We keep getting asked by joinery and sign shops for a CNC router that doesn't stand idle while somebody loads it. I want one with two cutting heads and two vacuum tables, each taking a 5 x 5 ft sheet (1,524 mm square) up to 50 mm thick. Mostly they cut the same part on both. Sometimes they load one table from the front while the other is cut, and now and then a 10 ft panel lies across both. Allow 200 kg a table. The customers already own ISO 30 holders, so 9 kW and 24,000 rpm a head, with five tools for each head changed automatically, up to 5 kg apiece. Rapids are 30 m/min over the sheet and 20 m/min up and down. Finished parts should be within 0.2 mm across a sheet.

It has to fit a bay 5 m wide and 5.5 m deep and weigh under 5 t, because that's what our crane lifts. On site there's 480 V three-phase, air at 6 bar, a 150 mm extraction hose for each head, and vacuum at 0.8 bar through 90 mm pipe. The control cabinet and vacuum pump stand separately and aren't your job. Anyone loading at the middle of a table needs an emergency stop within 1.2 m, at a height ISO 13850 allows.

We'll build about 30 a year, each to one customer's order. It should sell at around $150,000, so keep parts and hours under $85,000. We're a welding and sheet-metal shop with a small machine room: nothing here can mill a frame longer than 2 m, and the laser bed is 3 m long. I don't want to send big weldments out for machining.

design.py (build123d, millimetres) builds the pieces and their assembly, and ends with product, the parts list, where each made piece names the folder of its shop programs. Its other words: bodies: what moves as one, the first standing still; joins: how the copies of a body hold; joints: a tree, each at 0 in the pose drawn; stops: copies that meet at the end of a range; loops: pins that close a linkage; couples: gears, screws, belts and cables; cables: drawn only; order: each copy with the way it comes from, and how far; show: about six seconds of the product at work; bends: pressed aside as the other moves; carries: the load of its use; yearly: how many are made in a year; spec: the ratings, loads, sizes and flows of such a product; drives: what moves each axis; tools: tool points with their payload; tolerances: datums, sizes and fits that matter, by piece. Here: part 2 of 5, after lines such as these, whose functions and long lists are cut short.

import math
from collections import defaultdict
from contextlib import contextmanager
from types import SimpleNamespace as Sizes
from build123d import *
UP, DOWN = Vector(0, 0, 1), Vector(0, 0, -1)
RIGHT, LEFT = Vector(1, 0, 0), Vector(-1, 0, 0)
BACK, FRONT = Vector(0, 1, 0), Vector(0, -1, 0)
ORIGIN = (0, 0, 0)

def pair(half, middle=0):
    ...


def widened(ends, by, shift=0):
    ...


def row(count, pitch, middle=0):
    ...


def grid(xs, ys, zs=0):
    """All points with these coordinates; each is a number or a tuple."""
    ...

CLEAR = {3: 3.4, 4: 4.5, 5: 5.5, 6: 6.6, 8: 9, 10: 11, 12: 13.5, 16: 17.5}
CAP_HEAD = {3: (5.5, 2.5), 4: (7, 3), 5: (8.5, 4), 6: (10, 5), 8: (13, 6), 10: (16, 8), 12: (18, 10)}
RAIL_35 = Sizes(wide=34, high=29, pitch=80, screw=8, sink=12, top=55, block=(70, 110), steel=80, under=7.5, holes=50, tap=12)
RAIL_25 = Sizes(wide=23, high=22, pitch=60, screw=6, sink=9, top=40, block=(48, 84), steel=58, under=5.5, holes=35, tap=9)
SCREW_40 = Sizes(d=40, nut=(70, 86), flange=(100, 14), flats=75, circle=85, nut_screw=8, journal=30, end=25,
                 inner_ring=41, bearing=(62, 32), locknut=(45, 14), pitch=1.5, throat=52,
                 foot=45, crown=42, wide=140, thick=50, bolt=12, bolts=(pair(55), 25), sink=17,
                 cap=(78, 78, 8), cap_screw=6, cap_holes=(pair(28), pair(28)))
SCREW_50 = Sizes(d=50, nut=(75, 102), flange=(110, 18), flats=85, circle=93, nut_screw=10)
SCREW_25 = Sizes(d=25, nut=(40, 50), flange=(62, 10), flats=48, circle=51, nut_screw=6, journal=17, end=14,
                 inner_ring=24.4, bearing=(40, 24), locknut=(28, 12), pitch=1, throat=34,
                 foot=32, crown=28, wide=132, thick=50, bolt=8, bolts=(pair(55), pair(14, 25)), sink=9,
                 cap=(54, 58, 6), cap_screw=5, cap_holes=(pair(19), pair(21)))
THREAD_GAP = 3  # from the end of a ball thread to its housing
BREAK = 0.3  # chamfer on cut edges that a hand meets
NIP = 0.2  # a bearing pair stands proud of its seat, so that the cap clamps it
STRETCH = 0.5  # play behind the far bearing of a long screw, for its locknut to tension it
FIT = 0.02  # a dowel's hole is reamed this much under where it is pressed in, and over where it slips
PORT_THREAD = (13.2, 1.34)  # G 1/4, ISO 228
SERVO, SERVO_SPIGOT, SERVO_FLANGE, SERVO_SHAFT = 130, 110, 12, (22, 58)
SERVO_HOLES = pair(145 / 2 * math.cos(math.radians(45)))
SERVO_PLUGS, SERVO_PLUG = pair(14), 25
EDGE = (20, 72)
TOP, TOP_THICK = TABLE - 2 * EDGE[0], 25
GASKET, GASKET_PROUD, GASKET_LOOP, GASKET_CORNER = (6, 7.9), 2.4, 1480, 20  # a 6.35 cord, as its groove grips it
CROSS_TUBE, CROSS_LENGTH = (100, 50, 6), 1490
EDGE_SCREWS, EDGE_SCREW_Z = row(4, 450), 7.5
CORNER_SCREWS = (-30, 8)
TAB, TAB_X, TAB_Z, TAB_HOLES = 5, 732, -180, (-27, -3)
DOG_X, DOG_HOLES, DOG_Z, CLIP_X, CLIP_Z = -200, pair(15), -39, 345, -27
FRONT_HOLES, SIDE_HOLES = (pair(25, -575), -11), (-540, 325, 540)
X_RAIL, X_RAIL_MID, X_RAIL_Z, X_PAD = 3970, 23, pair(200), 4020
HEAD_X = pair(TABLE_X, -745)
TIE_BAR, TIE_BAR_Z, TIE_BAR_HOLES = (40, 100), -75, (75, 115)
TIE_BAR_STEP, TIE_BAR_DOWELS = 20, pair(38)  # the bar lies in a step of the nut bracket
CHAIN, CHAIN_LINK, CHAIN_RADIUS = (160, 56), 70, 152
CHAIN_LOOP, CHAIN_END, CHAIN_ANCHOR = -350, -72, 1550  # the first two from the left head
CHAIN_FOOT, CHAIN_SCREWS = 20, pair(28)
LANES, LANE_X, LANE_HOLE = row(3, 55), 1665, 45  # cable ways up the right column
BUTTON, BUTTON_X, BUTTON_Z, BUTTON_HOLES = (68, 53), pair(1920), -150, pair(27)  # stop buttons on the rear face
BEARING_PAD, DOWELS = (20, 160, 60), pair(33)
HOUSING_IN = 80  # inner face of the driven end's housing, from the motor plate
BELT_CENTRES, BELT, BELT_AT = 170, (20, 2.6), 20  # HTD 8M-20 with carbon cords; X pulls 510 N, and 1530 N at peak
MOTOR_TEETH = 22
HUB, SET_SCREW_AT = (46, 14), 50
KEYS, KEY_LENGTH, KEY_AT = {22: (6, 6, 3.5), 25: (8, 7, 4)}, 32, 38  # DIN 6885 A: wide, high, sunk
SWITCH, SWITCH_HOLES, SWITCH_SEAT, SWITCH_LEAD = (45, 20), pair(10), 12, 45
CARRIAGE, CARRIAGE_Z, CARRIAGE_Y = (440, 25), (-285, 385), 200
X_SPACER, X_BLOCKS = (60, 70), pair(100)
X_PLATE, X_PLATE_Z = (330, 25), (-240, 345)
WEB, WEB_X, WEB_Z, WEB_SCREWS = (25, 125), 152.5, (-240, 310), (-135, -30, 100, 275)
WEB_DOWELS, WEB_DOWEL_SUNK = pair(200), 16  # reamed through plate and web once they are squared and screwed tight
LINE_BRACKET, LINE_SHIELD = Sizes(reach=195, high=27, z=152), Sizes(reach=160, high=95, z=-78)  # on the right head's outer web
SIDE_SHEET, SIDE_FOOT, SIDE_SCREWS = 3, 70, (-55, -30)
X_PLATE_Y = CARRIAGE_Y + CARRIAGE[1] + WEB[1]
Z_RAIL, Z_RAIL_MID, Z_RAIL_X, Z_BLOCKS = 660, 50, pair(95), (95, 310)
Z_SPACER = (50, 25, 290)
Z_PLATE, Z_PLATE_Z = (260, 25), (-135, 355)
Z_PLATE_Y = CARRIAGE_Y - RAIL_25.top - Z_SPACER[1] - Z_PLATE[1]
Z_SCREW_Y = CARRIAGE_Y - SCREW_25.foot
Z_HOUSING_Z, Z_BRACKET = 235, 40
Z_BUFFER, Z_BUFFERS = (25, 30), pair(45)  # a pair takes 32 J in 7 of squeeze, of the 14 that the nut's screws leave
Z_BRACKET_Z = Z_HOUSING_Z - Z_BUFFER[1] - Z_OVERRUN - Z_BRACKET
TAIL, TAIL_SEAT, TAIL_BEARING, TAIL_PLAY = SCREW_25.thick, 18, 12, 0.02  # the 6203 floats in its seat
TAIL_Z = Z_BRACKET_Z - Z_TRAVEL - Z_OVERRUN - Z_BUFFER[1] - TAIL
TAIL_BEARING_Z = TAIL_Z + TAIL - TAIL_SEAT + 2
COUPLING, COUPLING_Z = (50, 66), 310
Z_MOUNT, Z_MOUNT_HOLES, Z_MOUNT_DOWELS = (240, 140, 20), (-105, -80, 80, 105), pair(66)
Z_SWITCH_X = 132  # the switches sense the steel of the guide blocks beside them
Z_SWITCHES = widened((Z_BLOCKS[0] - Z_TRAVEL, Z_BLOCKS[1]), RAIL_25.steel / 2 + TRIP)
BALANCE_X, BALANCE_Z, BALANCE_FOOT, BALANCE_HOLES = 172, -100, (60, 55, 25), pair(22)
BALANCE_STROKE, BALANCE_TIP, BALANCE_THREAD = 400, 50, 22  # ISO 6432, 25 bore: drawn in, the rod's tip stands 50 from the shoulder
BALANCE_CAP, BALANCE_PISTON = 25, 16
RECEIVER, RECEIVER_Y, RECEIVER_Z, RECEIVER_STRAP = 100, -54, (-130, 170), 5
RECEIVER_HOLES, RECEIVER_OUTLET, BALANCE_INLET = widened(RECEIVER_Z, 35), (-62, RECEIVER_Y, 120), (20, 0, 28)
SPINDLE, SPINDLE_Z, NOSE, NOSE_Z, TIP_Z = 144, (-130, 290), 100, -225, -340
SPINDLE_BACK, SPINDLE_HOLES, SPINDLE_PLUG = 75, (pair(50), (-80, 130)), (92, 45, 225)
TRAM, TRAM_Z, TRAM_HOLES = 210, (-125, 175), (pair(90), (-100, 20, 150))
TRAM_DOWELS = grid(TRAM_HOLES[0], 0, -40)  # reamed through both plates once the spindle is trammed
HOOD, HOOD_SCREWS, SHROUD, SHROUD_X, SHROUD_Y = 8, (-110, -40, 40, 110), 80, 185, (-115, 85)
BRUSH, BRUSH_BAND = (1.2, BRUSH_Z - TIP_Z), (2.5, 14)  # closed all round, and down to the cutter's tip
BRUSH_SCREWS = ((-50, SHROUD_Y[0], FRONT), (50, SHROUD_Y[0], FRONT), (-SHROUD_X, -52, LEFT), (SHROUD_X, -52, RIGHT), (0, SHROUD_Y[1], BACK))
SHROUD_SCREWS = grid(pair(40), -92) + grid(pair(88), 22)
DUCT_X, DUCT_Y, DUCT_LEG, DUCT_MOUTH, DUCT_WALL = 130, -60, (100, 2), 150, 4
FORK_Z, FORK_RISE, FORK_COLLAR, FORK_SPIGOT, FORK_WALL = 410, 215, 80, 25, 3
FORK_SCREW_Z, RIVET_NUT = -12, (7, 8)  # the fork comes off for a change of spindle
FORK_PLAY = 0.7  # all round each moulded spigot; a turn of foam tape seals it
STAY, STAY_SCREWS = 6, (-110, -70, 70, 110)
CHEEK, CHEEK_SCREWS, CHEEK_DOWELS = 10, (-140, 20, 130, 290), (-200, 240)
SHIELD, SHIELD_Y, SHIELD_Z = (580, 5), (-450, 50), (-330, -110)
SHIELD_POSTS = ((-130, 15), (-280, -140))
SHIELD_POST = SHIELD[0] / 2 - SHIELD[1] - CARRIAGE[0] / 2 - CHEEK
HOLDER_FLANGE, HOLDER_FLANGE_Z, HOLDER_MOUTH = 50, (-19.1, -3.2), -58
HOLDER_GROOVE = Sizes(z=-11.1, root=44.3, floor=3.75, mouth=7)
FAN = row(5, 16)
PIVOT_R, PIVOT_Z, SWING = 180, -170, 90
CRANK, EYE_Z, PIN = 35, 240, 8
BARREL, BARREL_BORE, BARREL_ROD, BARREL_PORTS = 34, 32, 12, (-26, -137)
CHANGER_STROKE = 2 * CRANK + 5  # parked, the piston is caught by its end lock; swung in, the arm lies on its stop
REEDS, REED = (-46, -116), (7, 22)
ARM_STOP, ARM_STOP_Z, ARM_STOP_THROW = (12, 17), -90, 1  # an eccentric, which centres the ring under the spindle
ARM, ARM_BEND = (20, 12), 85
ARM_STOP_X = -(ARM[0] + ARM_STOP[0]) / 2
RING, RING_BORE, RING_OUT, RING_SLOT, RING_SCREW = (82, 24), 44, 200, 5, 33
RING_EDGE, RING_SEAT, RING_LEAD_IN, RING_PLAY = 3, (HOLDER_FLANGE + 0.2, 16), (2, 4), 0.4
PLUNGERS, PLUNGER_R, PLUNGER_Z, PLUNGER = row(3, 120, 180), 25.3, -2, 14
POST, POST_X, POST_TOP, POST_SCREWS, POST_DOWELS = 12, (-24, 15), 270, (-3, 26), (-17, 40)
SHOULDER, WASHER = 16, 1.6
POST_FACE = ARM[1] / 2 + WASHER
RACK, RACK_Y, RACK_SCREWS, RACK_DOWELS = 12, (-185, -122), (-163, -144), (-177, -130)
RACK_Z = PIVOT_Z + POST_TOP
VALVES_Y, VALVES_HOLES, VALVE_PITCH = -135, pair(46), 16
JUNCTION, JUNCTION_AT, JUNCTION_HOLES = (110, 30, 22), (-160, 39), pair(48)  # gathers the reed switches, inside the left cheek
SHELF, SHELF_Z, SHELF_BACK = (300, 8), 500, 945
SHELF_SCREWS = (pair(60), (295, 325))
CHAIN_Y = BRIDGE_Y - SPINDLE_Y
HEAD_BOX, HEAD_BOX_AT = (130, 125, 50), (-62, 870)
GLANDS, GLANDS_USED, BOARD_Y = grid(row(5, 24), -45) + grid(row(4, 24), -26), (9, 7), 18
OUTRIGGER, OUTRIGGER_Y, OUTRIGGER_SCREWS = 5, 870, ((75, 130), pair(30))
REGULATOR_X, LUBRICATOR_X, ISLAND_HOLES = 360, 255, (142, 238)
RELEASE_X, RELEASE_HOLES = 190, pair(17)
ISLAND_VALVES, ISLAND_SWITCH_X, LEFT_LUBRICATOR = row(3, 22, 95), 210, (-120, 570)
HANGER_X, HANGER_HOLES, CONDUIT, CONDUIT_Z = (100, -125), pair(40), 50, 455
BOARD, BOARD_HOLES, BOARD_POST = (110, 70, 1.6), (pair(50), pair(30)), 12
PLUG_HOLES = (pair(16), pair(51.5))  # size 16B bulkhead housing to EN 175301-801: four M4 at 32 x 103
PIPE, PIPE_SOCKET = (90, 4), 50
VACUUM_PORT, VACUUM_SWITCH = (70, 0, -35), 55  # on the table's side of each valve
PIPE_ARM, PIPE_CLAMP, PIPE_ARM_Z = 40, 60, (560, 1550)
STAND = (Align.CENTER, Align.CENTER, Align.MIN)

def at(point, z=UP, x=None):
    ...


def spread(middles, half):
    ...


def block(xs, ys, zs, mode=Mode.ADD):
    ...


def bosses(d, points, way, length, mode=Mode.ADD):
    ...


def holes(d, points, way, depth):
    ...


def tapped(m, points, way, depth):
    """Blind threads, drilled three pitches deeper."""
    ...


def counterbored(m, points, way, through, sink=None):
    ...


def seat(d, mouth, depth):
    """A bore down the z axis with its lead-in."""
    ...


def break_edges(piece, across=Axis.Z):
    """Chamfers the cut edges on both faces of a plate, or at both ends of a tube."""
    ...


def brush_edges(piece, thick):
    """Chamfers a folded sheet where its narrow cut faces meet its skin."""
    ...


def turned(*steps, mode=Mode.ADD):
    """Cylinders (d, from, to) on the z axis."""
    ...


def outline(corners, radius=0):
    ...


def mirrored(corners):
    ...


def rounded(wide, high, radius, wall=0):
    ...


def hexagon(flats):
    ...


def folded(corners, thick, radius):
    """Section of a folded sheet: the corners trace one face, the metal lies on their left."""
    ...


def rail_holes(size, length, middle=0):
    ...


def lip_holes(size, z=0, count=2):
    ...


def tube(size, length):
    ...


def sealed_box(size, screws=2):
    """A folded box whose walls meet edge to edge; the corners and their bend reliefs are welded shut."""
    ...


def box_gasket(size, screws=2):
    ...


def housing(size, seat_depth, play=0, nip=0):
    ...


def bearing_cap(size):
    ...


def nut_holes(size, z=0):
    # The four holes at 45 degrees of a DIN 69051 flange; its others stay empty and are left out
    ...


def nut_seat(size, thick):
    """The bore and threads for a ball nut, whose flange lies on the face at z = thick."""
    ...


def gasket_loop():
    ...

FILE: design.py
def edge_section():
    """The rail's section: its inner face at 0, two grooves in the outer one."""
    thick, low = EDGE[0], TOP_THICK - EDGE[1]
    grooves = [p for z in (-3, -19) for p in ((-thick, z + 2), (2 - thick, z + 1), (2 - thick, z - 1), (-thick, z - 2))]
    return [(0, low), (0, TOP_THICK), (2 - thick, TOP_THICK), (-thick, TOP_THICK - 2), *grooves, (-thick, low + 1), (1 - thick, low)]


def edge_rail():
    with BuildPart() as piece:
        extrude(Plane.YZ * outline(edge_section()), TOP / 2, both=True)
        counterbored(6, grid(EDGE_SCREWS, -EDGE[0], EDGE_SCREW_Z), BACK, EDGE[0])
    return piece.part


def make_side_rail():
    with BuildPart() as piece:
        add(edge_rail())
        holes(8, grid(SIDE_HOLES, 0, CLIP_Z), FRONT, EDGE[0])  # for fences and stops
    return piece.part


def make_rear_rail():
    with BuildPart() as piece:
        add(edge_rail())
        for way in (LEFT, RIGHT):
            tapped(5, grid(way.X * TOP / 2, -EDGE[0] / 2, CORNER_SCREWS), -way, 14)
    return piece.part


def make_front_rail():
    with BuildPart() as piece:
        add(make_rear_rail())
        holes(5, grid(pair(DOG_HOLES[1], DOG_X), 0, DOG_Z) + grid(pair(CLIP_X), 0, CLIP_Z), FRONT, EDGE[0])
        holes(8, grid(FRONT_HOLES[0], 0, FRONT_HOLES[1]), FRONT, EDGE[0])
    return piece.part


def make_table_corner():
    half = EDGE[0] / 2
    with BuildPart() as piece:
        block(pair(half), pair(half), (TOP_THICK - EDGE[1], TOP_THICK))
        counterbored(5, grid(half, 0, CORNER_SCREWS), LEFT, EDGE[0])
    return piece.part


def make_edge_dog():
    with BuildPart() as piece:
        extrude(rounded(50, 18, 3), 6)
        holes(CLEAR[5], grid(DOG_HOLES, 0), UP, 6)
    return piece.part


def make_edge_clip():
    with BuildPart() as piece:
        extrude(rounded(24, 24, 3), 6)
        holes(CLEAR[5], [ORIGIN], UP, 6)
    return piece.part


def make_table_tab():
    top = -TAB_Z - CROSS_TUBE[1] / 2
    with BuildPart() as piece:
        with BuildSketch():
            RectangleRounded(70, 100, 25)
            Polygon((-35, 0), (5, 0), (5, top + 12), (-35, top + 12), align=None)
            with Locations((0, -20), (0, 20)):
                SlotOverall(42, 22, mode=Mode.SUBTRACT)
        extrude(amount=TAB / 2, both=True)
        holes(CLEAR[6], grid(TAB_HOLES, top, -TAB / 2), UP, TAB)
    return piece.part


# ================================================================ heads: upright plates have their front face at y = 0


def x_block_holes(y, rails=X_RAIL_Z):
    return grid(spread(X_BLOCKS, RAIL_35.holes / 2), y, spread(rails, RAIL_35.holes / 2))


def z_block_holes(y, rails=Z_RAIL_X):
    return grid(spread(rails, RAIL_25.holes / 2), y, spread(Z_BLOCKS, RAIL_25.holes / 2))


def make_x_spacer():
    with BuildPart() as piece:
        block(pair(X_PLATE[0] / 2), (0, X_SPACER[0]), pair(X_SPACER[1] / 2))
        holes(CLEAR[8], x_block_holes(0, (0,)), BACK, X_SPACER[0])
    return piece.part


def make_x_plate():
    wide, thick = X_PLATE
    with BuildPart() as piece:
        block(pair(wide / 2), (0, thick), X_PLATE_Z)
        counterbored(8, x_block_holes(0), BACK, thick, 15)
        counterbored(8, grid(pair(WEB_X), thick, WEB_SCREWS), FRONT, thick)
        holes(CLEAR[10], grid(tuple(side * x for side in (-1, 1) for x in TIE_BAR_HOLES), 0, pair(25, TIE_BAR_Z)), BACK, thick)
        holes(8, grid(SHELF_SCREWS[0], 0, SHELF_SCREWS[1]), BACK, thick)
        holes(8 + FIT, grid(pair(WEB_X), 0, WEB_DOWELS), BACK, thick)
        tapped(6, grid(0, 0, RECEIVER_HOLES), BACK, 17)
    return piece.part


def make_carriage_web():
    thick, deep = WEB
    with BuildPart() as piece:
        block(pair(thick / 2), pair(deep / 2), WEB_Z)
        for way in (FRONT, BACK):
            tapped(8, grid(0, way.Y * deep / 2, WEB_SCREWS), -way, 18)
            holes(8 - FIT, grid(0, way.Y * deep / 2, WEB_DOWELS), -way, WEB_DOWEL_SUNK + 2)
        tapped(6, grid(thick / 2, widened(SIDE_SCREWS, 0, deep / 2), (LINE_SHIELD.z, LINE_BRACKET.z)), LEFT, 12)
    return piece.part


def side_angle(size):
    section = folded([(size.reach, 0), (0, 0), (0, -SIDE_FOOT)], SIDE_SHEET, SIDE_SHEET)
    with BuildPart() as piece:
        extrude(section, size.high / 2, both=True)
        holes(CLEAR[6], grid(0, SIDE_SCREWS), RIGHT, SIDE_SHEET)
    return piece.part


def make_line_bracket():
    return side_angle(LINE_BRACKET)


def make_line_shield():
    return side_angle(LINE_SHIELD)


def z_housing_holes(y):
    xs, zs = SCREW_25.bolts
    return grid(xs, y, tuple(low + z for low in (Z_HOUSING_Z, TAIL_Z) for z in zs))


def z_housing_dowels(y):
    return grid(DOWELS, y, widened((TAIL_Z, Z_HOUSING_Z), 0, SCREW_25.thick / 2))


def make_carriage():
    wide, thick = CARRIAGE
    with BuildPart() as piece:
        block(pair(wide / 2), (0, thick), CARRIAGE_Z)
        counterbored(8, grid(pair(WEB_X), 0, WEB_SCREWS), BACK, thick)
        holes(6, grid(Z_RAIL_X, 0, rail_holes(RAIL_25, Z_RAIL, Z_RAIL_MID)), BACK, thick)
        holes(8 + FIT, grid(pair(WEB_X), 0, WEB_DOWELS), BACK, thick)
        holes(8, z_housing_holes(0), BACK, thick)
        holes(8 - FIT, z_housing_dowels(0), BACK, thick)
        holes(6, grid(spread(pair(BALANCE_X), BALANCE_HOLES[1]), 0, BALANCE_Z + BALANCE_FOOT[2] / 2), BACK, thick)
        tapped(4, grid(Z_SWITCH_X, 0, spread(Z_SWITCHES, SWITCH_HOLES[1])), BACK, 10)
        tapped(8, grid(Z_MOUNT_HOLES, thick / 2, CARRIAGE_Z[1]), DOWN, 18)
        holes(8 - FIT, grid(Z_MOUNT_DOWELS, thick / 2, CARRIAGE_Z[1]), DOWN, 14)
        for way in (LEFT, RIGHT):
            tapped(8, grid(way.X * wide / 2, thick / 2, CHEEK_SCREWS), -way, 18)
            holes(6 - FIT, grid(way.X * wide / 2, thick / 2, CHEEK_DOWELS), -way, 12)
    return piece.part


def make_tie_bar():
    thick, high = TIE_BAR
    reach = (HEAD_X[1] - HEAD_X[0]) / 2
    with BuildPart() as piece:
        block(pair(reach - TIE_BAR_HOLES[0] + 20), (0, thick), pair(high / 2))
        tapped(10, grid(tuple(side * (reach - x) for side in (-1, 1) for x in TIE_BAR_HOLES), 0, pair(25)), BACK, 20)
        holes(CLEAR[10], grid(pair(15), 0, pair(25)), BACK, thick)
        holes(10 + FIT, grid(0, 0, TIE_BAR_DOWELS), BACK, thick)
    return piece.part


def make_z_housing():
    size = SCREW_25
    with BuildPart() as piece:
        add(housing(size, size.bearing[1], nip=NIP))
        tapped(size.cap_screw, grid(*size.cap_holes, size.thick - NIP), DOWN, 12)
        tapped(6, grid(0, Z_BUFFERS), UP, 11)
    return piece.part


def make_z_bearing_cap():
    return bearing_cap(SCREW_25)


def make_z_tail_housing():
    with BuildPart() as piece:
        add(housing(SCREW_25, TAIL_SEAT, TAIL_PLAY))
        tapped(6, grid(0, Z_BUFFERS, TAIL), DOWN, 11)
    return piece.part


def make_z_nut_bracket():
    foot = Z_PLATE_Y + Z_PLATE[1] - Z_SCREW_Y
    with BuildPart() as piece:
        block((foot, 27), pair(SCREW_25.wide / 2), (0, Z_BRACKET))
        nut_seat(SCREW_25, Z_BRACKET)
        tapped(8, grid(foot, pair(50), pair(10, Z_BRACKET / 2)), RIGHT, 18)
    return piece.part


def make_z_motor_mount():
    wide, deep, thick = Z_MOUNT
    with BuildPart() as piece:
        Box(wide, deep, thick, align=STAND)
        seat(SERVO_SPIGOT, thick, thick)
        holes(8, grid(SERVO_HOLES, SERVO_HOLES), UP, thick)
        holes(CLEAR[8], grid(Z_MOUNT_HOLES, SCREW_25.foot + CARRIAGE[1] / 2), UP, thick)
        holes(8 + FIT, grid(Z_MOUNT_DOWELS, SCREW_25.foot + CARRIAGE[1] / 2), UP, thick)
    return piece.part


def make_z_spacer():
    wide, thick, length = Z_SPACER
    with BuildPart() as piece:
        block(pair(wide / 2), (0, thick), pair(length / 2, sum(Z_BLOCKS) / 2))
        holes(CLEAR[6], z_block_holes(0, (0,)), BACK, thick)
    return piece.part


def make_z_plate():
    wide, thick = Z_PLATE
    with BuildPart() as piece:
        block(pair(wide / 2), (0, thick), Z_PLATE_Z)
        counterbored(6, z_block_holes(0), BACK, thick)
        counterbored(8, grid(pair(50), 0, pair(10, Z_BRACKET_Z + Z_BRACKET / 2)), BACK, thick)
        holes(10, grid(TRAM_HOLES[0], 0, TRAM_HOLES[1]), BACK, thick)
        holes(8 - FIT, TRAM_DOWELS, BACK, thick)
        tapped(6, grid(HOOD_SCREWS, thick / 2, Z_PLATE_Z[0]), UP, 15)
        tapped(6, grid(STAY_SCREWS, thick / 2, Z_PLATE_Z[1]), DOWN, 17)
    return piece.part


def make_spindle_plate():
    thick = Z_PLATE_Y - SPINDLE_BACK
    with BuildPart() as piece:
        block(pair(TRAM / 2), (0, thick), TRAM_Z)
        counterbored(8, grid(SPINDLE_HOLES[0], thick, SPINDLE_HOLES[1]), FRONT, thick)
        holes(CLEAR[10], grid(TRAM_HOLES[0], 0, TRAM_HOLES[1]), BACK, thick)
        holes(8 + FIT, TRAM_DOWELS, BACK, thick)
    return piece.part


def make_balance_foot():  # tapped M22 x 1.5 for the nose of an ISO 6432 cylinder
    wide, deep, high = BALANCE_FOOT
    with BuildPart() as piece:
        block(pair(wide / 2), (SCREW_25.foot - deep, SCREW_25.foot), (0, high))
        holes(22, [ORIGIN], UP, high)
        holes(CLEAR[6], grid(BALANCE_HOLES, SCREW_25.foot, high / 2), FRONT, deep)
    return piece.part


def make_hood_plate():
    back = Z_PLATE_Y + Z_PLATE[1]
    corners = mirrored([(165, -117), (190, -92), (190, Z_SCREW_Y + 16), (154, Z_SCREW_Y + 16), (140, back)])
    with BuildPart() as piece:
        extrude(outline(corners, 6), HOOD)
        holes(NOSE + 4, [ORIGIN], UP, HOOD)
        holes(DUCT_LEG[0] - 2 * DUCT_LEG[1], grid(pair(DUCT_X), DUCT_Y), UP, HOOD)
        holes(CLEAR[6], grid(HOOD_SCREWS, back - Z_PLATE[1] / 2), UP, HOOD)
        holes(CLEAR[10], grid(pair(BALANCE_X), Z_SCREW_Y), UP, HOOD)
        holes(5, SHROUD_SCREWS, UP, HOOD)
    return piece.part


def shroud_outline(inset=0):
    with BuildSketch() as sketch:
        Polygon(*mirrored([(SHROUD_X, SHROUD_Y[0]), (SHROUD_X, -15), (55, SHROUD_Y[1])]), align=None)
        fillet(sketch.vertices(), 50)
        if inset:
            offset(amount=-inset)
    return sketch.sketch


def make_dust_shroud():
    with BuildPart() as piece:
        extrude(shroud_outline(), -SHROUD)
        extrude(Pos(0, 0, -DUCT_WALL) * shroud_outline(3), -SHROUD, mode=Mode.SUBTRACT)
        for x, y, out in BRUSH_SCREWS:  # for heat-set inserts
            bosses(12, [(x, y, BRUSH_BAND[1] / 2 - SHROUD)], -out, 7)
            holes(6, [(x, y, BRUSH_BAND[1] / 2 - SHROUD)], -out, 7)
        holes(NOSE + 4, [ORIGIN], DOWN, DUCT_WALL)
        holes(DUCT_LEG[0] - 2 * DUCT_LEG[1], grid(pair(DUCT_X), DUCT_Y), DOWN, DUCT_WALL)
        holes(CLEAR[5], SHROUD_SCREWS, DOWN, DUCT_WALL)
    return piece.part


def make_duct_leg():
    length = FORK_Z - Z_PLATE_Z[0]
    with BuildPart() as piece:
        add(tube(DUCT_LEG, length))
        holes(CLEAR[5], [(0, 0, length + FORK_SCREW_Z)], BACK, DUCT_LEG[0])
    return piece.part


def fork_body(inset=0, beyond=0):
    """The duct fork as a solid: two leaning branches that meet in one mouth."""
    leg, mouth = DUCT_LEG[0] / 2 - DUCT_LEG[1] - FORK_PLAY - inset, DUCT_MOUTH / 2 - inset
    lean = inset / 6  # a leaning wall is wider in a level section
    with BuildPart() as body:
        for x, z, r in ((DUCT_X, -FORK_SPIGOT - beyond, leg), (DUCT_X, 0, leg - lean),
                        (0, FORK_RISE, mouth - lean), (0, FORK_RISE + FORK_COLLAR + beyond, mouth)):
            with BuildSketch(Plane(origin=(x, 0, z))):
                Circle(r)
        loft(ruled=True)
        split(bisect_by=Plane.YZ.offset(inset / 4))
        seam = body.faces().filter_by(Plane.YZ)[0]
        mirror(about=Plane.YZ)
        if inset:  # blunts the ridge where the branches meet
            extrude(seam, inset / 2, LEFT)
    return body.part


def make_duct_fork():  # the mouth takes a 150 extraction hose
    with BuildPart() as piece:
        add(fork_body())
        add(fork_body(FORK_WALL), mode=Mode.SUBTRACT)
        for side in (LEFT, RIGHT):
            holes(RIVET_NUT[0], [side * DUCT_X + UP * FORK_SCREW_Z], side, DUCT_LEG[0])
    return piece.part


def make_duct_stay():
    back = Z_PLATE_Y + Z_PLATE[1]
    with BuildPart() as piece:
        with BuildSketch():
            Polygon(*mirrored([(100, Z_PLATE_Y), (100, DUCT_Y), (128, DUCT_Y), (128, back)]), align=None)
            with Locations(*grid(pair(DUCT_X), DUCT_Y)):
                Circle(DUCT_LEG[0] / 2 + 8)
                Circle(DUCT_LEG[0] / 2 + 0.25, mode=Mode.SUBTRACT)
        extrude(amount=STAY)
        break_edges(piece)
        holes(CLEAR[6], grid(STAY_SCREWS, back - Z_PLATE[1] / 2), UP, STAY)
    return piece.part


def cheek_dowels(x):
    return grid(x, CARRIAGE_Y + CARRIAGE[1] / 2, CHEEK_DOWELS) + grid(x, RACK_DOWELS, RACK_Z + RACK / 2)


def make_cheek():
    back = CARRIAGE_Y + CARRIAGE[1]
    corners = [(back, X_PLATE_Z[0]), (back, 325), (40, 325), (RACK_Y[0], 125), (RACK_Y[0], -300), (110, -300)]
    window = [(-140, -105), (150, -105), (150, 170), (-20, 170), (-140, 60)]
    with BuildPart() as piece:
        extrude(Plane.YZ * outline(corners, 15), CHEEK)
        extrude(Plane.YZ * outline(window, 20), CHEEK, mode=Mode.SUBTRACT)
        break_edges(piece, Axis.X)
        holes(CLEAR[8], grid(0, back - CARRIAGE[1] / 2, CHEEK_SCREWS), RIGHT, CHEEK)
        holes(CLEAR[6], grid(0, RACK_SCREWS, RACK_Z + RACK / 2), RIGHT, CHEEK)
        holes(6, grid(0, *SHIELD_POSTS), RIGHT, CHEEK)
        holes(4, grid(0, JUNCTION_AT[0], pair(JUNCTION_HOLES[1], JUNCTION_AT[1])), RIGHT, CHEEK)
        holes(6 + FIT, cheek_dowels(0), RIGHT, CHEEK)
    return piece.part


def make_chip_guard():
    half, thick = SHIELD[0] / 2, SHIELD[1]
    front, back = SHIELD_Y
    section = folded([(-half, back), (-half, front), (half, front), (half, back)], thick, 2 * thick)
    with BuildPart() as piece:
        extrude(Pos(0, 0, SHIELD_Z[0]) * section, SHIELD_Z[1] - SHIELD_Z[0])
        holes(CLEAR[6], grid(-half, *SHIELD_POSTS), RIGHT, 2 * half)
    return piece.part


def station(angle):
    """Where a changer station's pivot lies on the head."""
    return Pos(0, 0, PIVOT_Z) * Rot(0, 0, angle - 90) * Pos(PIVOT_R, 0, 0)

def post_holes(xs, z):
    places = [station(angle) * Pos(x, POST_FACE + POST / 2) for angle in FAN for x in xs]
    return [(p.position.X, p.position.Y, z) for p in places]


def make_changer_rack():
    half = CARRIAGE[0] / 2
    corners = mirrored([(70, -230), (150, -200), (175, RACK_Y[0]), (half, RACK_Y[0]), (half, RACK_Y[1]), (62, RACK_Y[1]), (56, -112)])
    with BuildPart() as piece:
        extrude(outline(corners, 4), RACK)
        holes(CLEAR[6], post_holes(POST_SCREWS, 0), UP, RACK)
        holes(6 + FIT, post_holes(POST_DOWELS, 0), UP, RACK)
        holes(4, grid(VALVES_HOLES, VALVES_Y), UP, RACK)
        for way in (LEFT, RIGHT):
            tapped(6, grid(way.X * half, RACK_SCREWS, RACK / 2), -way, 17)
            holes(6 - FIT, grid(way.X * half, RACK_DOWELS, RACK / 2), -way, 12)
    return piece.part


def make_changer_post():
    inner, outer = POST_X
    toe, neck, head = ARM_STOP_Z - 10, EYE_Z - 13, CRANK + 12
    with BuildPart() as piece:
        with BuildSketch(Plane.XZ) as sketch:
            Polygon((inner, toe), (ARM_STOP_X + 10, toe), (outer, -15), (outer, neck), (head, neck), (head, POST_TOP), (inner, POST_TOP), align=None)
            fillet(sketch.vertices().sort_by_distance((outer, neck))[0], 5)
        extrude(amount=-POST)
        holes(6, [ORIGIN, (CRANK, 0, EYE_Z), (ARM_STOP_X, 0, ARM_STOP_Z)], BACK, POST)
        tapped(6, grid(POST_SCREWS, POST / 2, POST_TOP), DOWN, 15)
        holes(6 - FIT, grid(POST_DOWELS, POST / 2, POST_TOP), DOWN, 12)
    return piece.part


def make_changer_arm():
    wide, thick = ARM
    inner = RING_OUT + RING[1] / 2 - RING_SLOT
    screw = RING_SCREW - PIVOT_R
    limb = folded([(0, -wide / 2), (inner, -wide / 2), (inner, screw - 8)], wide, ARM_BEND - wide / 2)
    with BuildPart() as piece:
        with BuildSketch(Plane.XZ) as sketch:
            add(limb)
            SlotCenterPoint((CRANK / 2, CRANK / 2), (CRANK, CRANK), wide)
            fillet(sketch.vertices().sort_by_distance((24, wide / 2))[0], 5)
        extrude(amount=thick / 2, both=True)
        holes(PIN + 2, [(0, -thick / 2, 0)], BACK, thick)
        holes(PIN, [(CRANK, -thick / 2, CRANK)], BACK, thick)
        holes(CLEAR[6], [(inner, 0, screw)], RIGHT, wide)
    return piece.part


def make_gripper_ring():  # seats the flange of an ISO 30 holder, of any length; an ER25 nut passes through
    d, thick = RING
    seat_r, flare, lead_in = RING_SEAT[0] / 2, *RING_LEAD_IN
    with BuildPart() as piece:
        Cylinder(d / 2, thick)
        fillet(piece.edges().filter_by(GeomType.CIRCLE), RING_EDGE)
        Cylinder(RING_BORE / 2, thick, mode=Mode.SUBTRACT)
        with Locations((0, 0, -thick / 2)):
            Cylinder(seat_r, RING_SEAT[1], align=STAND, mode=Mode.SUBTRACT)
            Cone(seat_r + flare, seat_r, lead_in, align=STAND, mode=Mode.SUBTRACT)
        block((0, d), pair((ARM[1] + RING_PLAY) / 2), (thick / 2 - RING_SLOT, thick), Mode.SUBTRACT)
        holes(6, [(RING_SCREW, 0, -thick / 2)], UP, thick)
        for angle in PLUNGERS:
            holes(6, [(0, 0, PLUNGER_Z)], RIGHT.rotate(Axis.Z, angle), d)
    return piece.part


def head_box_place():
    return Pos(*HEAD_BOX_AT, SHELF_Z) * Rot(0, 0, 90)


def make_service_shelf(brushed=True):
    wide, thick = SHELF
    back = X_PLATE_Y + X_PLATE[1]
    section = folded([(SHELF_BACK, SHELF_Z), (back + 135, SHELF_Z), (back, SHELF_Z - 135), (back, 280)], thick, 1.25 * thick)
    lane = CHAIN_Y + LANES[2]

    def in_box(points):
        return [(head_box_place() * Pos(p)).position for p in points]

    with BuildPart() as piece:
        extrude(Plane.YZ * section, wide / 2, both=True)
        if brushed:
            brush_edges(piece, thick)
        holes(CLEAR[8], grid(SHELF_SCREWS[0], back, SHELF_SCREWS[1]), BACK, thick)
        extrude(Pos(-12, lane, SHELF_Z) * rounded(110, 54, 15), -thick, mode=Mode.SUBTRACT)
        holes(6, grid(CHAIN_END - CHAIN_FOOT, pair(CHAIN_SCREWS[1], CHAIN_Y), SHELF_Z), DOWN, thick)
        holes(6, grid(HANGER_X, pair(HANGER_HOLES[1], lane), SHELF_Z), DOWN, thick)
        holes(6, grid(OUTRIGGER_SCREWS[0], pair(OUTRIGGER_SCREWS[1][1], OUTRIGGER_Y), SHELF_Z), DOWN, thick)
        holes(CLEAR[5], [(ISLAND_HOLES[0], OUTRIGGER_Y, SHELF_Z)], DOWN, thick)
        holes(CLEAR[10], [(*LEFT_LUBRICATOR, SHELF_Z)], DOWN, thick)
        holes(5, in_box(lip_holes(HEAD_BOX)), DOWN, thick)
        holes(12, in_box(GLANDS), DOWN, thick)
        holes(4.2, in_box([(x, y + BOARD_Y, 0) for x, y, _ in grid(*BOARD_HOLES)]), DOWN, thick)
    return piece.part


def make_head_box():
    return sealed_box(HEAD_BOX)


def make_head_gasket():
    return box_gasket(HEAD_BOX)


def outrigger(reach):
    with BuildPart() as piece:
        extrude(outline([(60, -42), (150, -42), (reach, -24), (reach, 24), (150, 42), (60, 42)], 6), OUTRIGGER)
        holes(CLEAR[6], grid(*OUTRIGGER_SCREWS), UP, OUTRIGGER)
    return piece.part


def make_valve_outrigger():
    with BuildPart() as piece:
        add(outrigger(ISLAND_HOLES[1] + 15))
        holes(5, grid(ISLAND_HOLES, 0), UP, OUTRIGGER)
    return piece.part


def make_regulator_outrigger():
    with BuildPart() as piece:
        add(outrigger(REGULATOR_X + 26))
        chamfer([edge for face in piece.faces().filter_by(Axis.Z) for edge in face.outer_wire().edges()], BREAK)
        holes(4, grid(pair(RELEASE_HOLES[1], RELEASE_X), 0), UP, OUTRIGGER)
        holes(CLEAR[10], [(LUBRICATOR_X, 0, 0)], UP, OUTRIGGER)
        holes(30.5, [(REGULATOR_X, 0, 0)], UP, OUTRIGGER)
    return piece.part


# ================================================================ bought parts


def make_cap_screw(m, length):
    head, key = CAP_HEAD[m]
    with BuildPart() as piece:
        turned((m, -length, 0), (head, 0, m))
        extrude(Pos(0, 0, m) * hexagon(key), -0.55 * m, mode=Mode.SUBTRACT)
    return piece.part


def make_button_screw(m, length):
    head, key = {5: (9.5, 3), 6: (10.5, 4)}[m]
    high = 0.55 * m
    with BuildPart() as piece:
        revolve(Plane.XZ * outline([(0, -length), (m / 2, -length), (m / 2, 0), (head / 2, 0), (head / 2, 0.15 * high), (0.42 * m, high), (0, high)]), Axis.Z)
        extrude(Pos(0, 0, high) * hexagon(key), -0.6 * high, mode=Mode.SUBTRACT)
    return piece.part


def make_rivet_nut():  # drawn without the bulge that setting raises
    with BuildPart() as piece:
        turned((RIVET_NUT[0], -RIVET_NUT[1], 0), (RIVET_NUT[0] + 1, 0, 0.5))
        holes(5, [UP * 0.5], DOWN, RIVET_NUT[1] + 0.5)
    return piece.part


def make_shroud_insert():
    with BuildPart() as piece:
        turned((6, -6, 0))
        holes(5, [ORIGIN], DOWN, 6)
    return piece.part


def make_set_screw():
    with BuildPart() as piece:
        turned((6, -10, 0))
        chamfer(piece.edges().group_by(Axis.Z)[0], 1)
        extrude(hexagon(3), -3.5, mode=Mode.SUBTRACT)
    return piece.part


def make_bolt(m, length):
    flats, high = {6: (10, 4), 16: (24, 10)}[m]
    with BuildPart() as piece:
        extrude(hexagon(flats), high)
        turned((m, -length, 0))
    return piece.part


def make_nut(m, flats, high):
    with BuildPart() as piece:
        extrude(hexagon(flats), high)
        holes(m, [ORIGIN], UP, high)
    return piece.part


def make_insert_nut():
    with BuildPart() as piece:
        add(make_nut(10, 16, 8.4))
        add(make_sleeve(10, 15, 11.4))
    return piece.part


def make_sleeve(bore, outside, length):
    return tube((outside, (outside - bore) / 2), length)


def make_dowel(d, length):
    with BuildPart() as piece:
        turned((d, 0, length))
        chamfer(piece.edges().filter_by(GeomType.CIRCLE), d / 10)
    return piece.part


def make_pull_dowel(d, length, thread):
    with BuildPart() as piece:
        add(make_dowel(d, length))
        holes(thread, [(0, 0, length)], DOWN, 10)
    return piece.part


def make_o_ring(bore, cord):
    with BuildPart() as piece:
        Torus((bore + cord) / 2, cord / 2)
    return piece.part


def make_levelling_foot():
    with BuildPart() as piece:
        revolve(Plane.XZ * outline([(0, 0), (60, 0), (60, 6), (22, 14), (12, 14), (12, 72), (0, 72)]), Axis.Z)
        extrude(Pos(0, 0, 72) * hexagon(17), 12)
    return piece.part


def rail_section(size, play=0):
    half, high, waist = size.wide / 2 + play, size.high + play, 0.36 * size.wide + play
    return outline(mirrored([(half, 0), (half, 0.3 * size.high), (waist, 0.45 * size.high), (waist, 0.6 * size.high), (half, 0.75 * size.high), (half, high)]))


def make_rail(size, length):
    with BuildPart() as piece:
        extrude(Plane.YZ * rail_section(size), length / 2, both=True)
        counterbored(size.screw, grid(rail_holes(size, length), 0, size.high), DOWN, size.high, size.sink)
    return piece.part


def make_guide_block(size):
    wide, length = size.block
    with BuildPart() as piece:
        block(pair(size.steel / 2), pair(wide / 2), (size.under, size.top))
        block(pair(length / 2), pair(wide / 2 - 1), (size.under, size.top - 1))  # end caps with their seals
        extrude(Plane.YZ * rail_section(size, 0.04), length, both=True, mode=Mode.SUBTRACT)
        holes(size.screw, grid(pair(size.holes / 2), pair(size.holes / 2), size.top), DOWN, size.tap)
    return piece.part


def key_place(shaft):
    return at((0, shaft / 2 - KEYS[shaft][2], KEY_AT), BACK, UP)


def make_key(shaft):
    wide, high, _ = KEYS[shaft]
    with BuildPart() as piece:
        with BuildSketch():
            SlotOverall(KEY_LENGTH, wide)
        extrude(amount=high)
    return piece.part


def make_ball_screw(thread, span):
    """The X or Y screw, from its motor plate."""
    size = SCREW_40
    shoulder = size.thick - size.bearing[1]
    journal = size.thick + size.locknut[1] + 2
    with BuildPart() as piece:
        turned((thread.d, THREAD_GAP - HOUSING_IN - span, -THREAD_GAP - HOUSING_IN),
               (size.d, STRETCH - HOUSING_IN - span - shoulder, shoulder - HOUSING_IN),
               (size.journal, -HOUSING_IN - span - journal, journal - HOUSING_IN),
               (size.end, journal - HOUSING_IN, SERVO_SHAFT[1]))
        chamfer(piece.edges().group_by(Axis.Z)[0] + piece.edges().group_by(Axis.Z)[-1], 1)
        add(key_place(size.end) * make_key(size.end), mode=Mode.SUBTRACT)
    return piece.part


def make_z_ball_screw():
    size = SCREW_25
    mouth = Z_HOUSING_Z + size.thick
    with BuildPart() as piece:
        turned((size.d, TAIL_Z + TAIL, Z_HOUSING_Z),
               (size.d - 2, TAIL_BEARING_Z + TAIL_BEARING, mouth - size.bearing[1]),
               (size.journal, TAIL_BEARING_Z - 2, mouth + size.locknut[1] + 2),
               (size.end, mouth, COUPLING_Z + 28))
        chamfer(piece.edges().group_by(Axis.Z)[0] + piece.edges().group_by(Axis.Z)[-1], 1)
    return piece.part


def make_ball_nut(size):
    with BuildPart() as piece:
        turned((size.flange[0], 0, size.flange[1]))
        block(pair(size.flats / 2), pair(size.flange[0]), (0, size.flange[1]), Mode.INTERSECT)
        turned((size.nut[0] - 0.04, -size.nut[1], 0))
        turned((size.d + 0.1, -size.nut[1], size.flange[1]), mode=Mode.SUBTRACT)
        holes(CLEAR[size.nut_screw], nut_holes(size), UP, size.flange[1])
    return piece.part


def make_x_ball_nut():  # its flange has a second pair of flats, to pass between the tie bar and the buffer
    with BuildPart() as piece:
        add(make_ball_nut(SCREW_50))
        Box(SCREW_50.flats, SCREW_50.flats, 2 * SCREW_50.nut[1], mode=Mode.INTERSECT)
    return piece.part


def make_inner_ring(size, wide):
    return make_sleeve(size.journal, size.inner_ring, wide)


def make_outer_ring(size, wide):
    with BuildPart() as piece:
        turned((size.bearing[0], 0, wide))
        turned((size.inner_ring + 0.1, 0, wide), (size.throat, 0, 0.3), (size.throat, wide - 0.3, wide), mode=Mode.SUBTRACT)
    return piece.part


def make_locknut(size):
    d, high = size.locknut
    with BuildPart() as piece:
        add(make_sleeve(size.journal, d, high))
        with PolarLocations(d / 2, 4):
            Box(4, 5, high, align=STAND, mode=Mode.SUBTRACT)
    return piece.part


def make_servo(length):
    with BuildPart() as piece:
        extrude(rounded(SERVO, SERVO, 8), -SERVO_FLANGE)
        with BuildSketch(Plane.XY.offset(-SERVO_FLANGE)):
            Rectangle(SERVO, 84)
            Rectangle(84, SERVO)
        extrude(amount=SERVO_FLANGE + 35 - length)
        turned((100, -length, 35 - length), (SERVO_SPIGOT - 0.04, 0, 4))  # encoder cover, spigot
        bosses(24, grid(SERVO_PLUGS, 0, -length), DOWN, SERVO_PLUG)  # keyed power and encoder plugs
        holes(CLEAR[8], grid(SERVO_HOLES, SERVO_HOLES), DOWN, SERVO_FLANGE)
        turned((SERVO_SHAFT[0] + 0.1, -30, 4), (70.1, -120.05, -19.95), mode=Mode.SUBTRACT)
    return piece.part


def make_servo_rotor(keyed=True):
    with BuildPart() as piece:
        turned((70, -120, -20), (SERVO_SHAFT[0], -20, SERVO_SHAFT[1]))
        chamfer(piece.edges().group_by(Axis.Z)[-1], 1)
        if keyed:
            add(key_place(SERVO_SHAFT[0]) * make_key(SERVO_SHAFT[0]), mode=Mode.SUBTRACT)
    return piece.part


def pulley_radius(teeth):
    return teeth * 8 / (2 * math.pi) - 0.686  # tips of an HTD 8M pulley


def make_pulley(teeth, bore):
    r, end = pulley_radius(teeth), BELT[0] + 4 + HUB[1]
    wide, high, sunk = KEYS[bore]
    with BuildPart() as piece:
        with BuildSketch():
            Circle(r)
            with PolarLocations(r - 0.9, teeth):
                Circle(2.6, mode=Mode.SUBTRACT)
        extrude(amount=BELT[0] + 2)
        turned((2 * r + 7, -2, 0), (2 * r + 7, BELT[0] + 2, BELT[0] + 4))
        turned((HUB[0], 0, end))
        seat(bore, end, end + 2)
        block(pair(wide / 2), (0, bore / 2 + high - sunk + 0.3), (-2, end), Mode.SUBTRACT)
        holes(6, [(0, 0, SET_SCREW_AT - BELT_AT + 1)], FRONT, HUB[0])
    return piece.part


def belt_outline(teeth, out):
    big, small = pulley_radius(teeth) + out, pulley_radius(MOTOR_TEETH) + out
    sin = (big - small) / BELT_CENTRES
    cos = math.sqrt(1 - sin * sin)
    with BuildSketch() as sketch:
        with BuildLine():
            ThreePointArc((big * sin, big * cos), (-big, 0), (big * sin, -big * cos))
            ThreePointArc((BELT_CENTRES + small * sin, -small * cos), (BELT_CENTRES + small, 0), (BELT_CENTRES + small * sin, small * cos))
            for side in (-1, 1):
                Line((big * sin, side * big * cos), (BELT_CENTRES + small * sin, side * small * cos))
        make_face()
    return sketch.sketch


def make_belt(teeth):  # without its teeth
    with BuildPart() as piece:
        extrude(belt_outline(teeth, BELT[1]), BELT[0], UP)
        extrude(belt_outline(teeth, 0), BELT[0], UP, mode=Mode.SUBTRACT)
    return piece.part


def make_coupling():
    d, length = COUPLING
    with BuildPart() as piece:
        turned((d, 0, 22), (d - 8, 22, length - 22), (d, length - 22, length))
        turned((SCREW_25.end, 0, length / 2), (SERVO_SHAFT[0], length / 2, length), mode=Mode.SUBTRACT)
        for z in (0, length - 20):  # the slits of its clamp hubs
            block((0, d), pair(0.75), (z, z + 20), Mode.SUBTRACT)
    return piece.part


def make_buffer(d, high, stud):
    with BuildPart() as piece:
        turned((d, 0, high), (stud, -10, 0))
        fillet(piece.edges().group_by(Axis.Z)[-1], 3)
    return piece.part


def make_switch():
    length, side = SWITCH
    with BuildPart() as piece:
        Box(length, side, side, align=STAND)
        holes(CLEAR[4], grid(SWITCH_HOLES, 0), UP, side)
        holes(8, grid(SWITCH_HOLES, 0, SWITCH_SEAT), UP, side)
    return piece.part


def make_gasket():
    with BuildPart() as piece:
        extrude(gasket_loop(), GASKET[1])
    return piece.part


def make_spindle():
    low, high = SPINDLE_Z
    with BuildPart() as piece:
        extrude(Pos(0, 0, low) * rounded(SPINDLE, SPINDLE, 14), high - low - 30)
        block(pair(62), (0, SPINDLE_BACK), (low + 10, TRAM_Z[1]))
        turned((130, high - 30, high), (NOSE, NOSE_Z + 30, low), (80, NOSE_Z + 3, NOSE_Z + 30))  # fan cowl, nose
        for x in row(7, 16):  # cooling fins
            block(pair(3, x), pair(4, -SPINDLE / 2), (low + 30, high - 110), Mode.SUBTRACT)
        bosses(36, [SPINDLE_PLUG], LEFT, 25)  # keyed plug for power, sensors and air
        holes(8, grid(SPINDLE_HOLES[0], SPINDLE_BACK, SPINDLE_HOLES[1]), FRONT, 18)
        turned((55.1, NOSE_Z, 0), (70.1, -100.05, 100.05), mode=Mode.SUBTRACT)
    return piece.part


def tool_taper():
    """ISO 30 (7:24, 31.75 at the gauge line) with its pull stud."""
    small = 31.75 / 2 - 48 * 7 / 48
    return [(31.75 / 2, 0), (small, 48), (4.5, 48), (4.5, 66), (6.5, 68), (6.5, 72), (0, 72)]


def make_spindle_shaft():
    with BuildPart() as piece:
        turned((55, NOSE_Z, 0), (70, -100, 100))
        revolve(Pos(0, 0, NOSE_Z) * (Plane.XZ * outline([(0, 0), *tool_taper()[:2], (6.5, 48), (6.5, 75), (0, 75)])), Axis.Z, mode=Mode.SUBTRACT)
    return piece.part


def make_tool_holder():  # without its drive slots, as for a router spindle
    r, groove = HOLDER_FLANGE / 2, HOLDER_GROOVE
    low, high = HOLDER_FLANGE_Z
    mouth, floor = pair(groove.mouth / 2, groove.z), pair(groove.floor / 2, groove.z)
    chuck = [(0, HOLDER_MOUTH + 30), (8.5, HOLDER_MOUTH + 30), (12.5, HOLDER_MOUTH), (16, HOLDER_MOUTH), (16, low)]
    flange = [(r - 1, low), (r, low + 1), (r, mouth[0]), (groove.root / 2, floor[0]), (groove.root / 2, floor[1]), (r, mouth[1]), (r, high)]
    with BuildPart() as piece:
        revolve(Plane.XZ * outline([*chuck, *flange, (31.75 / 2, high), *tool_taper()]), Axis.Z)
    return piece.part


def make_collet():
    """ER25 (ISO 15488), about the holder's mouth."""
    with BuildPart() as piece:
        revolve(Plane.XZ * outline([(5.99, 24), (9.3, 24), (12.5, 0), (12.5, -7), (10, -11), (5.99, -11)]), Axis.Z)
        block(pair(13), pair(0.4), (-11, 18), Mode.SUBTRACT)
        block(pair(0.4), pair(13), (-5, 24), Mode.SUBTRACT)
    return piece.part


def make_collet_nut():
    """ER25 (ISO 15488), 42 x 20."""
    with BuildPart() as piece:
        revolve(Plane.XZ * outline([(16, 8), (20, 8), (21, 7), (21, -9), (19, -12), (10, -12), (10, -11), (12.5, -7), (16, -7)]), Axis.Z)
    return piece.part


def make_router_bit():
    with BuildPart() as piece:
        turned((12, 0, 75))
        for side in (-1, 1):  # two straight flutes
            block((side * 1.5, side * 7), (0, side * 7), (0, 32), Mode.SUBTRACT)
    return piece.part


def make_balance_barrel():
    top = BALANCE_CAP + BALANCE_STROKE + BALANCE_PISTON
    with BuildPart() as piece:
        turned((22, -22, 0), (30, 0, BALANCE_CAP), (27, BALANCE_CAP, top), (30, top, top + BALANCE_CAP))
        bosses(10, [(0, 0, 13)], FRONT, 26)
        turned((10.1, -22, BALANCE_CAP), (25, BALANCE_CAP, top), mode=Mode.SUBTRACT)
    return piece.part


def make_balance_rod():
    piston = BALANCE_TIP - BALANCE_THREAD + BALANCE_CAP + BALANCE_STROKE
    with BuildPart() as piece:
        turned((10, -BALANCE_THREAD, piston), (16, 0, 5), (24.9, piston, piston + BALANCE_PISTON))
    return piece.part


def make_air_receiver():
    """Stands in front of its strap, which lies on y = 0."""
    low, high = RECEIVER_Z
    with BuildPart() as piece:
        bosses(RECEIVER, [(0, RECEIVER_Y, low)], UP, high - low)
        fillet(piece.edges().filter_by(GeomType.CIRCLE), 30)
        block(pair(15), (-RECEIVER_STRAP, 0), widened(RECEIVER_HOLES, 10))
        bosses(14, [(-33, RECEIVER_Y, high + 35)], DOWN, 50)  # safety valve
        bosses(12, [(0, RECEIVER_Y, low)], DOWN, 25)  # drain
        bosses(12, [RECEIVER_OUTLET], RIGHT, 15)
        holes(PORT_THREAD[0], [(0, RECEIVER_Y, high)], DOWN, 12)
        holes(CLEAR[6], grid(0, 0, RECEIVER_HOLES), FRONT, RECEIVER_STRAP)
    return piece.part


def make_balance_regulator():
    half, _, middle = BALANCE_INLET
    with BuildPart() as piece:
        block(pair(half), pair(half), pair(half, middle))
        turned((PORT_THREAD[0], -10, 0), (17, 0, middle), (30, middle, 90))
    return piece.part


def make_changer_barrel():
    """Hangs from its eye at the origin."""
    with BuildPart() as piece:
        turned((BARREL + 2, -34, -17), (BARREL, -128, -34), (BARREL + 2, -146, -128))
        block(pair(10), pair(7.5), (-17, 0))
        bosses(20, [(0, -7.5, 0)], BACK, 15)
        bosses(13, grid(0, 0, BARREL_PORTS), RIGHT, 32)  # flow-control fittings
        bosses(14, [(0, 0, BARREL_PORTS[0])], LEFT, 28)  # the end lock's sprung bolt, which air at the upper port draws back
        holes(5, grid(0, -BARREL / 2 - 1, BARREL_PORTS), BACK, 3)  # the air cushions' needles lie sunk in the end caps
        holes(PIN, [(0, -8, 0)], BACK, 16)
        turned((BARREL_ROD + 0.1, -146, -40), (BARREL_BORE, -52 - CHANGER_STROKE, -40), mode=Mode.SUBTRACT)
    return piece.part


def make_reed_switch():
    """With its band round the barrel."""
    with BuildPart() as piece:
        turned((BARREL + 1.2, -4, 4))
        block((0, BARREL / 2 + REED[0]), pair(REED[0] / 2), pair(REED[1] / 2))
        turned((BARREL, *pair(REED[1])), mode=Mode.SUBTRACT)
    return piece.part


def make_junction_box():
    with BuildPart() as piece:
        extrude(rounded(*JUNCTION[:2], 4), JUNCTION[2])
        holes(CLEAR[4], grid(JUNCTION_HOLES, 0), UP, JUNCTION[2])
    return piece.part


def make_arm_stop():
    d, length = ARM_STOP
    with BuildPart() as piece:
        bosses(d, [(ARM_STOP_THROW, 0, 0)], UP, length)
        extrude(Pos(ARM_STOP_THROW, 0, length) * hexagon(13), -3)
        holes(6.1, [ORIGIN], UP, length)
    return piece.part


def make_ball_plunger():
    with BuildPart() as piece:
        turned((6, 0, PLUNGER))
        with Locations((0, 0, 0.75)):
            Sphere(1.75)
        extrude(Pos(0, 0, PLUNGER) * hexagon(3), -3, mode=Mode.SUBTRACT)
    return piece.part


def make_changer_rod():
    """Piston, rod and clevis, about the clevis pin."""
    top = EYE_Z - CRANK - 40
    with BuildPart() as piece:
        block(pair(8), pair(13), (-10, 44))
        block(pair(8), pair(ARM[1] / 2 + 0.2), (-10, 32), Mode.SUBTRACT)
        turned((BARREL_ROD, 44, top), (BARREL_BORE - 0.1, top - 12, top))
        holes(PIN, [(0, -13, 0)], BACK, 26)
    return piece.part


def make_clevis_pin():
    with BuildPart() as piece:
        turned((12, 0, 2), (PIN - 0.04, -26.2, 0), (6, -27, -26), (PIN - 0.04, -29, -26.95))
    return piece.part


def make_e_clip():
    with BuildPart() as piece:
        add(make_sleeve(6, 12, 0.7))
        block((0, 7), pair(2.6), (0, 0.7), Mode.SUBTRACT)
    return piece.part


def make_shoulder_screw():
    with BuildPart() as piece:
        turned((13, 0, 5.5), (PIN - 0.04, -SHOULDER, 0), (6, -SHOULDER - 11, 0))
        extrude(Pos(0, 0, 5.5) * hexagon(4), -3, mode=Mode.SUBTRACT)
    return piece.part


def make_guard_post():
    with BuildPart() as piece:
        extrude(hexagon(13), SHIELD_POST)
        turned((6, -10, 0))
        holes(6, [(0, 0, SHIELD_POST)], DOWN, 14)
    return piece.part


def make_changer_valves():
    with BuildPart() as piece:
        block(pair(52), pair(18), (0, 20))
        for x in row(5, VALVE_PITCH):
            block(pair(7, x), pair(18), (20, 55))
        holes(CLEAR[4], grid(VALVES_HOLES, 0), UP, 20)
    return piece.part


def make_valve_island():
    with BuildPart() as piece:
        block((60, 248), pair(22), (0, 35))
        for x in ISLAND_VALVES:  # hand shut-off, dump valve, tool release
            block(pair(10, x), pair(22), (35, 160))
        for x, high in ((170, 150), (ISLAND_SWITCH_X, 130)):  # filter-regulator and pressure switch
            block(pair(19, x), pair(20), (35, 95))
            bosses(26, [(x, 0, 95)], UP, high - 95)
        holes(CLEAR[5], grid(ISLAND_HOLES, 0), UP, 35)
    return piece.part


def make_release_valve():
    with BuildPart() as piece:
        block(pair(23), pair(11), (0, 25))
        block(pair(11), pair(11), (25, 50))  # coil
        holes(CLEAR[4], grid(RELEASE_HOLES, 0), UP, 25)
    return piece.part


def make_brush():  # its bristles as one skirt
    with BuildPart() as piece:
        extrude(shroud_outline(-BRUSH[0]), -BRUSH[1])
        extrude(shroud_outline(-BRUSH_BAND[0]), BRUSH_BAND[1])
        extrude(shroud_outline(), BRUSH[1], both=True, mode=Mode.SUBTRACT)
        for x, y, out in BRUSH_SCREWS:
            holes(CLEAR[5], [(x, y, BRUSH_BAND[1] / 2)], out, BRUSH_BAND[0])
    return piece.part


def make_regulator():
    with BuildPart() as piece:
        extrude(rounded(56, 50, 10), -30)
        turned((30, 0, 16), (28, 16, 62))
        bosses(18, [(-50, 0, -16)], RIGHT, 120)
        turned((42, -30, -20), mode=Mode.SUBTRACT)
    return piece.part


def make_filter_bowl():
    with BuildPart() as piece:
        turned((52, -62, 0))
        fillet(piece.edges().group_by(Axis.Z)[0], 16)
        turned((12, -80, -60), (42, 0, 7))
    return piece.part


def make_lubricator():
    with BuildPart() as piece:
        turned((10, -22, 0), (20, 0, 70), (84, 70, 100))
        fillet(piece.edges().group_by(Axis.Z)[-1], 6)
        turned((66, 90, 100), mode=Mode.SUBTRACT)
    return piece.part


def make_lubricator_dome():
    with BuildPart() as piece:
        turned((66, -10, 95))
        fillet(piece.edges().group_by(Axis.Z)[-1], 25)
        offset(amount=-3, openings=piece.faces().sort_by(Axis.Z)[0])
        turned((10, 94, 108))
    return piece.part


def make_conduit_hanger():
    """Its foot at the origin, the conduit along x below it."""
    drop = SHELF_Z - SHELF[1] - CONDUIT_Z
    with BuildPart() as piece:
        block(pair(10), pair(48), (-5, 0))
        block(pair(10), pair(12), (-drop, 0))
        bosses(CONDUIT + 12, [(-10, 0, -drop)], RIGHT, 20)
        holes(CONDUIT + 2, [(-10, 0, -drop)], RIGHT, 20)
        holes(CLEAR[6], grid(0, HANGER_HOLES), DOWN, 5)
    return piece.part


def make_gland():
    with BuildPart() as piece:
        extrude(hexagon(15), 5)
        turned((12, -8, 0), (15, 5, 20))
        turned((6.5, -8, 20), mode=Mode.SUBTRACT)
    return piece.part


def make_gland_plug():
    with BuildPart() as piece:
        extrude(hexagon(15), 4)
        turned((12, -8, 0))
    return piece.part


def make_grommet(hole, length):
    with BuildPart() as piece:
        turned((hole + 4, 0, 1.5), (hole, -length, 0))
        turned((hole - 3, -length, 1.5), mode=Mode.SUBTRACT)
    return piece.part


def make_hole_plug(hole, wall):
    with BuildPart() as piece:
        add(make_grommet(hole, wall))
        turned((hole + 8, 0, 2))
    return piece.part


def make_stop_button():
    side, deep = BUTTON
    with BuildPart() as piece:
        extrude(rounded(side, side, 5), deep)
        turned((28, deep, deep + 18), (40, deep + 18, deep + 32))
        fillet(piece.edges().group_by(Axis.Z)[-1], 6)
        holes(CLEAR[4], grid(BUTTON_HOLES, 0), UP, deep)
        holes(8, grid(BUTTON_HOLES, 0, SWITCH_SEAT), UP, deep)
    return piece.part


def make_earth_stud():
    with BuildPart() as piece:
        turned((8, -16, 25))
        for z in (0, 10):  # the ring terminals lie between its nuts
            extrude(Pos(0, 0, z) * hexagon(13), 6.5)
    return piece.part


def make_heavy_socket():
    with BuildPart() as piece:
        extrude(rounded(45, 115, 5), 5)
        extrude(rounded(43, 92, 5), 29)
        extrude(Pos(0, 0, 18) * rounded(35, 84, 3), 11, mode=Mode.SUBTRACT)
        extrude(rounded(34, 84, 3), -15)
        holes(CLEAR[4], grid(*PLUG_HOLES), UP, 5)
    return piece.part


def chain_link():
    """Two cheeks, which overlap those of the next link, and two bars."""
    wide, high = CHAIN
    with BuildPart() as link:
        for side in (-1, 1):
            block(pair(CHAIN_LINK / 2 - 2), (side * wide / 2, side * (wide / 2 - 6)), pair(high / 2))
            block(pair(3, CHAIN_LINK / 2), (side * (wide / 2 - 2), side * (wide / 2 - 6)), pair(high / 2 - 6))
            block(pair(10, -20), pair(wide / 2 - 1), (side * (high / 2 - 4), side * (high / 2 - 7)))
    return link.part


def chain_part(length, sole, keep):
    """A straight run from the loop to an end bracket, with its share of the loop."""
    count, link = round(length / CHAIN_LINK), chain_link()
    with BuildPart() as piece:
        block((length - 2 * CHAIN_FOOT, length), pair(CHAIN[0] / 2 - 1), (sole, sole + 5))
        holes(CLEAR[6], grid(length - CHAIN_FOOT, CHAIN_SCREWS, sole), UP, 5)
        add(chain_bend(keep))
        with Locations(*grid(row(count, CHAIN_LINK, count * CHAIN_LINK / 2), 0, sole + CHAIN[1] / 2)):
            add(link)
    return piece.part


def chain_bend(keep):
    """The chain's loop about its centre, above or below the top of the lower run."""
    wide, high = CHAIN
    with BuildPart() as bend:
        for side in (-1, 1):
            bosses(2 * CHAIN_RADIUS, [(0, side * wide / 2, 0)], FRONT * side, 6)
        holes(2 * (CHAIN_RADIUS - high), [(0, -wide, 0)], BACK, 2 * wide)
        for angle in row(6, 30):
            with Locations(*[Rot(0, angle, 0) * Pos(-r, 0, 0) for r in (CHAIN_RADIUS - 4, CHAIN_RADIUS - high + 4)]):
                Box(3, wide - 2, 40)
        split(bisect_by=Plane.YZ.offset(3), keep=Keep.BOTTOM)
        split(bisect_by=Plane.XY.offset(high - CHAIN_RADIUS + (keep == Keep.TOP)), keep=keep)
    return bend.part


def make_chain_run():
    return chain_part(CHAIN_ANCHOR - HEAD_X[0] - CHAIN_LOOP, -CHAIN_RADIUS, Keep.BOTTOM)


def make_chain_loop():
    return chain_part(CHAIN_END - CHAIN_LOOP, CHAIN_RADIUS - CHAIN[1], Keep.TOP)


def make_pipe_bend(radius):
    """A quarter turn about the origin, from a socket that opens down at +x to one that opens to the left at +z."""
    d, wall = PIPE
    with BuildPart() as piece:
        with BuildSketch(Plane(origin=(radius, 0, 0))):
            Circle(d / 2 + 5)
            Circle(d / 2 - wall, mode=Mode.SUBTRACT)
        revolve(axis=-Axis.Y, revolution_arc=90)
        for mouth, way in (((radius, 0, 0), DOWN), ((0, 0, radius), LEFT)):
            add(at(mouth, way) * make_sleeve(d + 0.2, d + 10, PIPE_SOCKET))
    return piece.part


def make_hose_clip():
    with BuildPart() as piece:
        turned((PIPE[0] + 1.6, 0, 12))
        block((0, PIPE[0] / 2 + 10), pair(12), (0, 12))  # worm housing
        turned((PIPE[0] - 0.04, 0, 12), mode=Mode.SUBTRACT)
    return piece.part


def make_pipe_clamp():
    with BuildPart() as piece:
        Cylinder(PIPE[0] / 2 + 4, 26)
        block(pair(PIPE[0] / 2 + 22), pair(5), pair(13))
        bosses(18, [ORIGIN], FRONT, PIPE_CLAMP)
        bosses(10, [ORIGIN], FRONT, PIPE_CLAMP + 15)
        Cylinder(PIPE[0] / 2 - 0.02, 26, mode=Mode.SUBTRACT)
    return piece.part


def make_vacuum_valve():
    with BuildPart() as piece:
        turned((104, -160, PIPE_SOCKET), (140, -90, -20))
        block(pair(40), (0, 170), (-95, -15))  # actuator
        turned((PIPE[0] + 0.2, 0, PIPE_SOCKET), (PIPE[0] - 2 * PIPE[1], -160, 0), mode=Mode.SUBTRACT)
        bosses(24, [VACUUM_PORT], LEFT, 10)
        holes(PORT_THREAD[0], [VACUUM_PORT], LEFT, 35)
    return piece.part


def make_vacuum_switch():
    with BuildPart() as piece:
        extrude(hexagon(24), 12)
        turned((PORT_THREAD[0], -10, 0), (24, 12, VACUUM_SWITCH))
    return piece.part


# ================================================================ where each copy sits, in the order of assembly

PLACES, BODIES, STEPS = defaultdict(list), defaultdict(list), [[]]
JOINS, JOINTS, STOPS, LOOPS, COUPLES, DRIVES, TOOLS = [], [], [], [], [], [], []
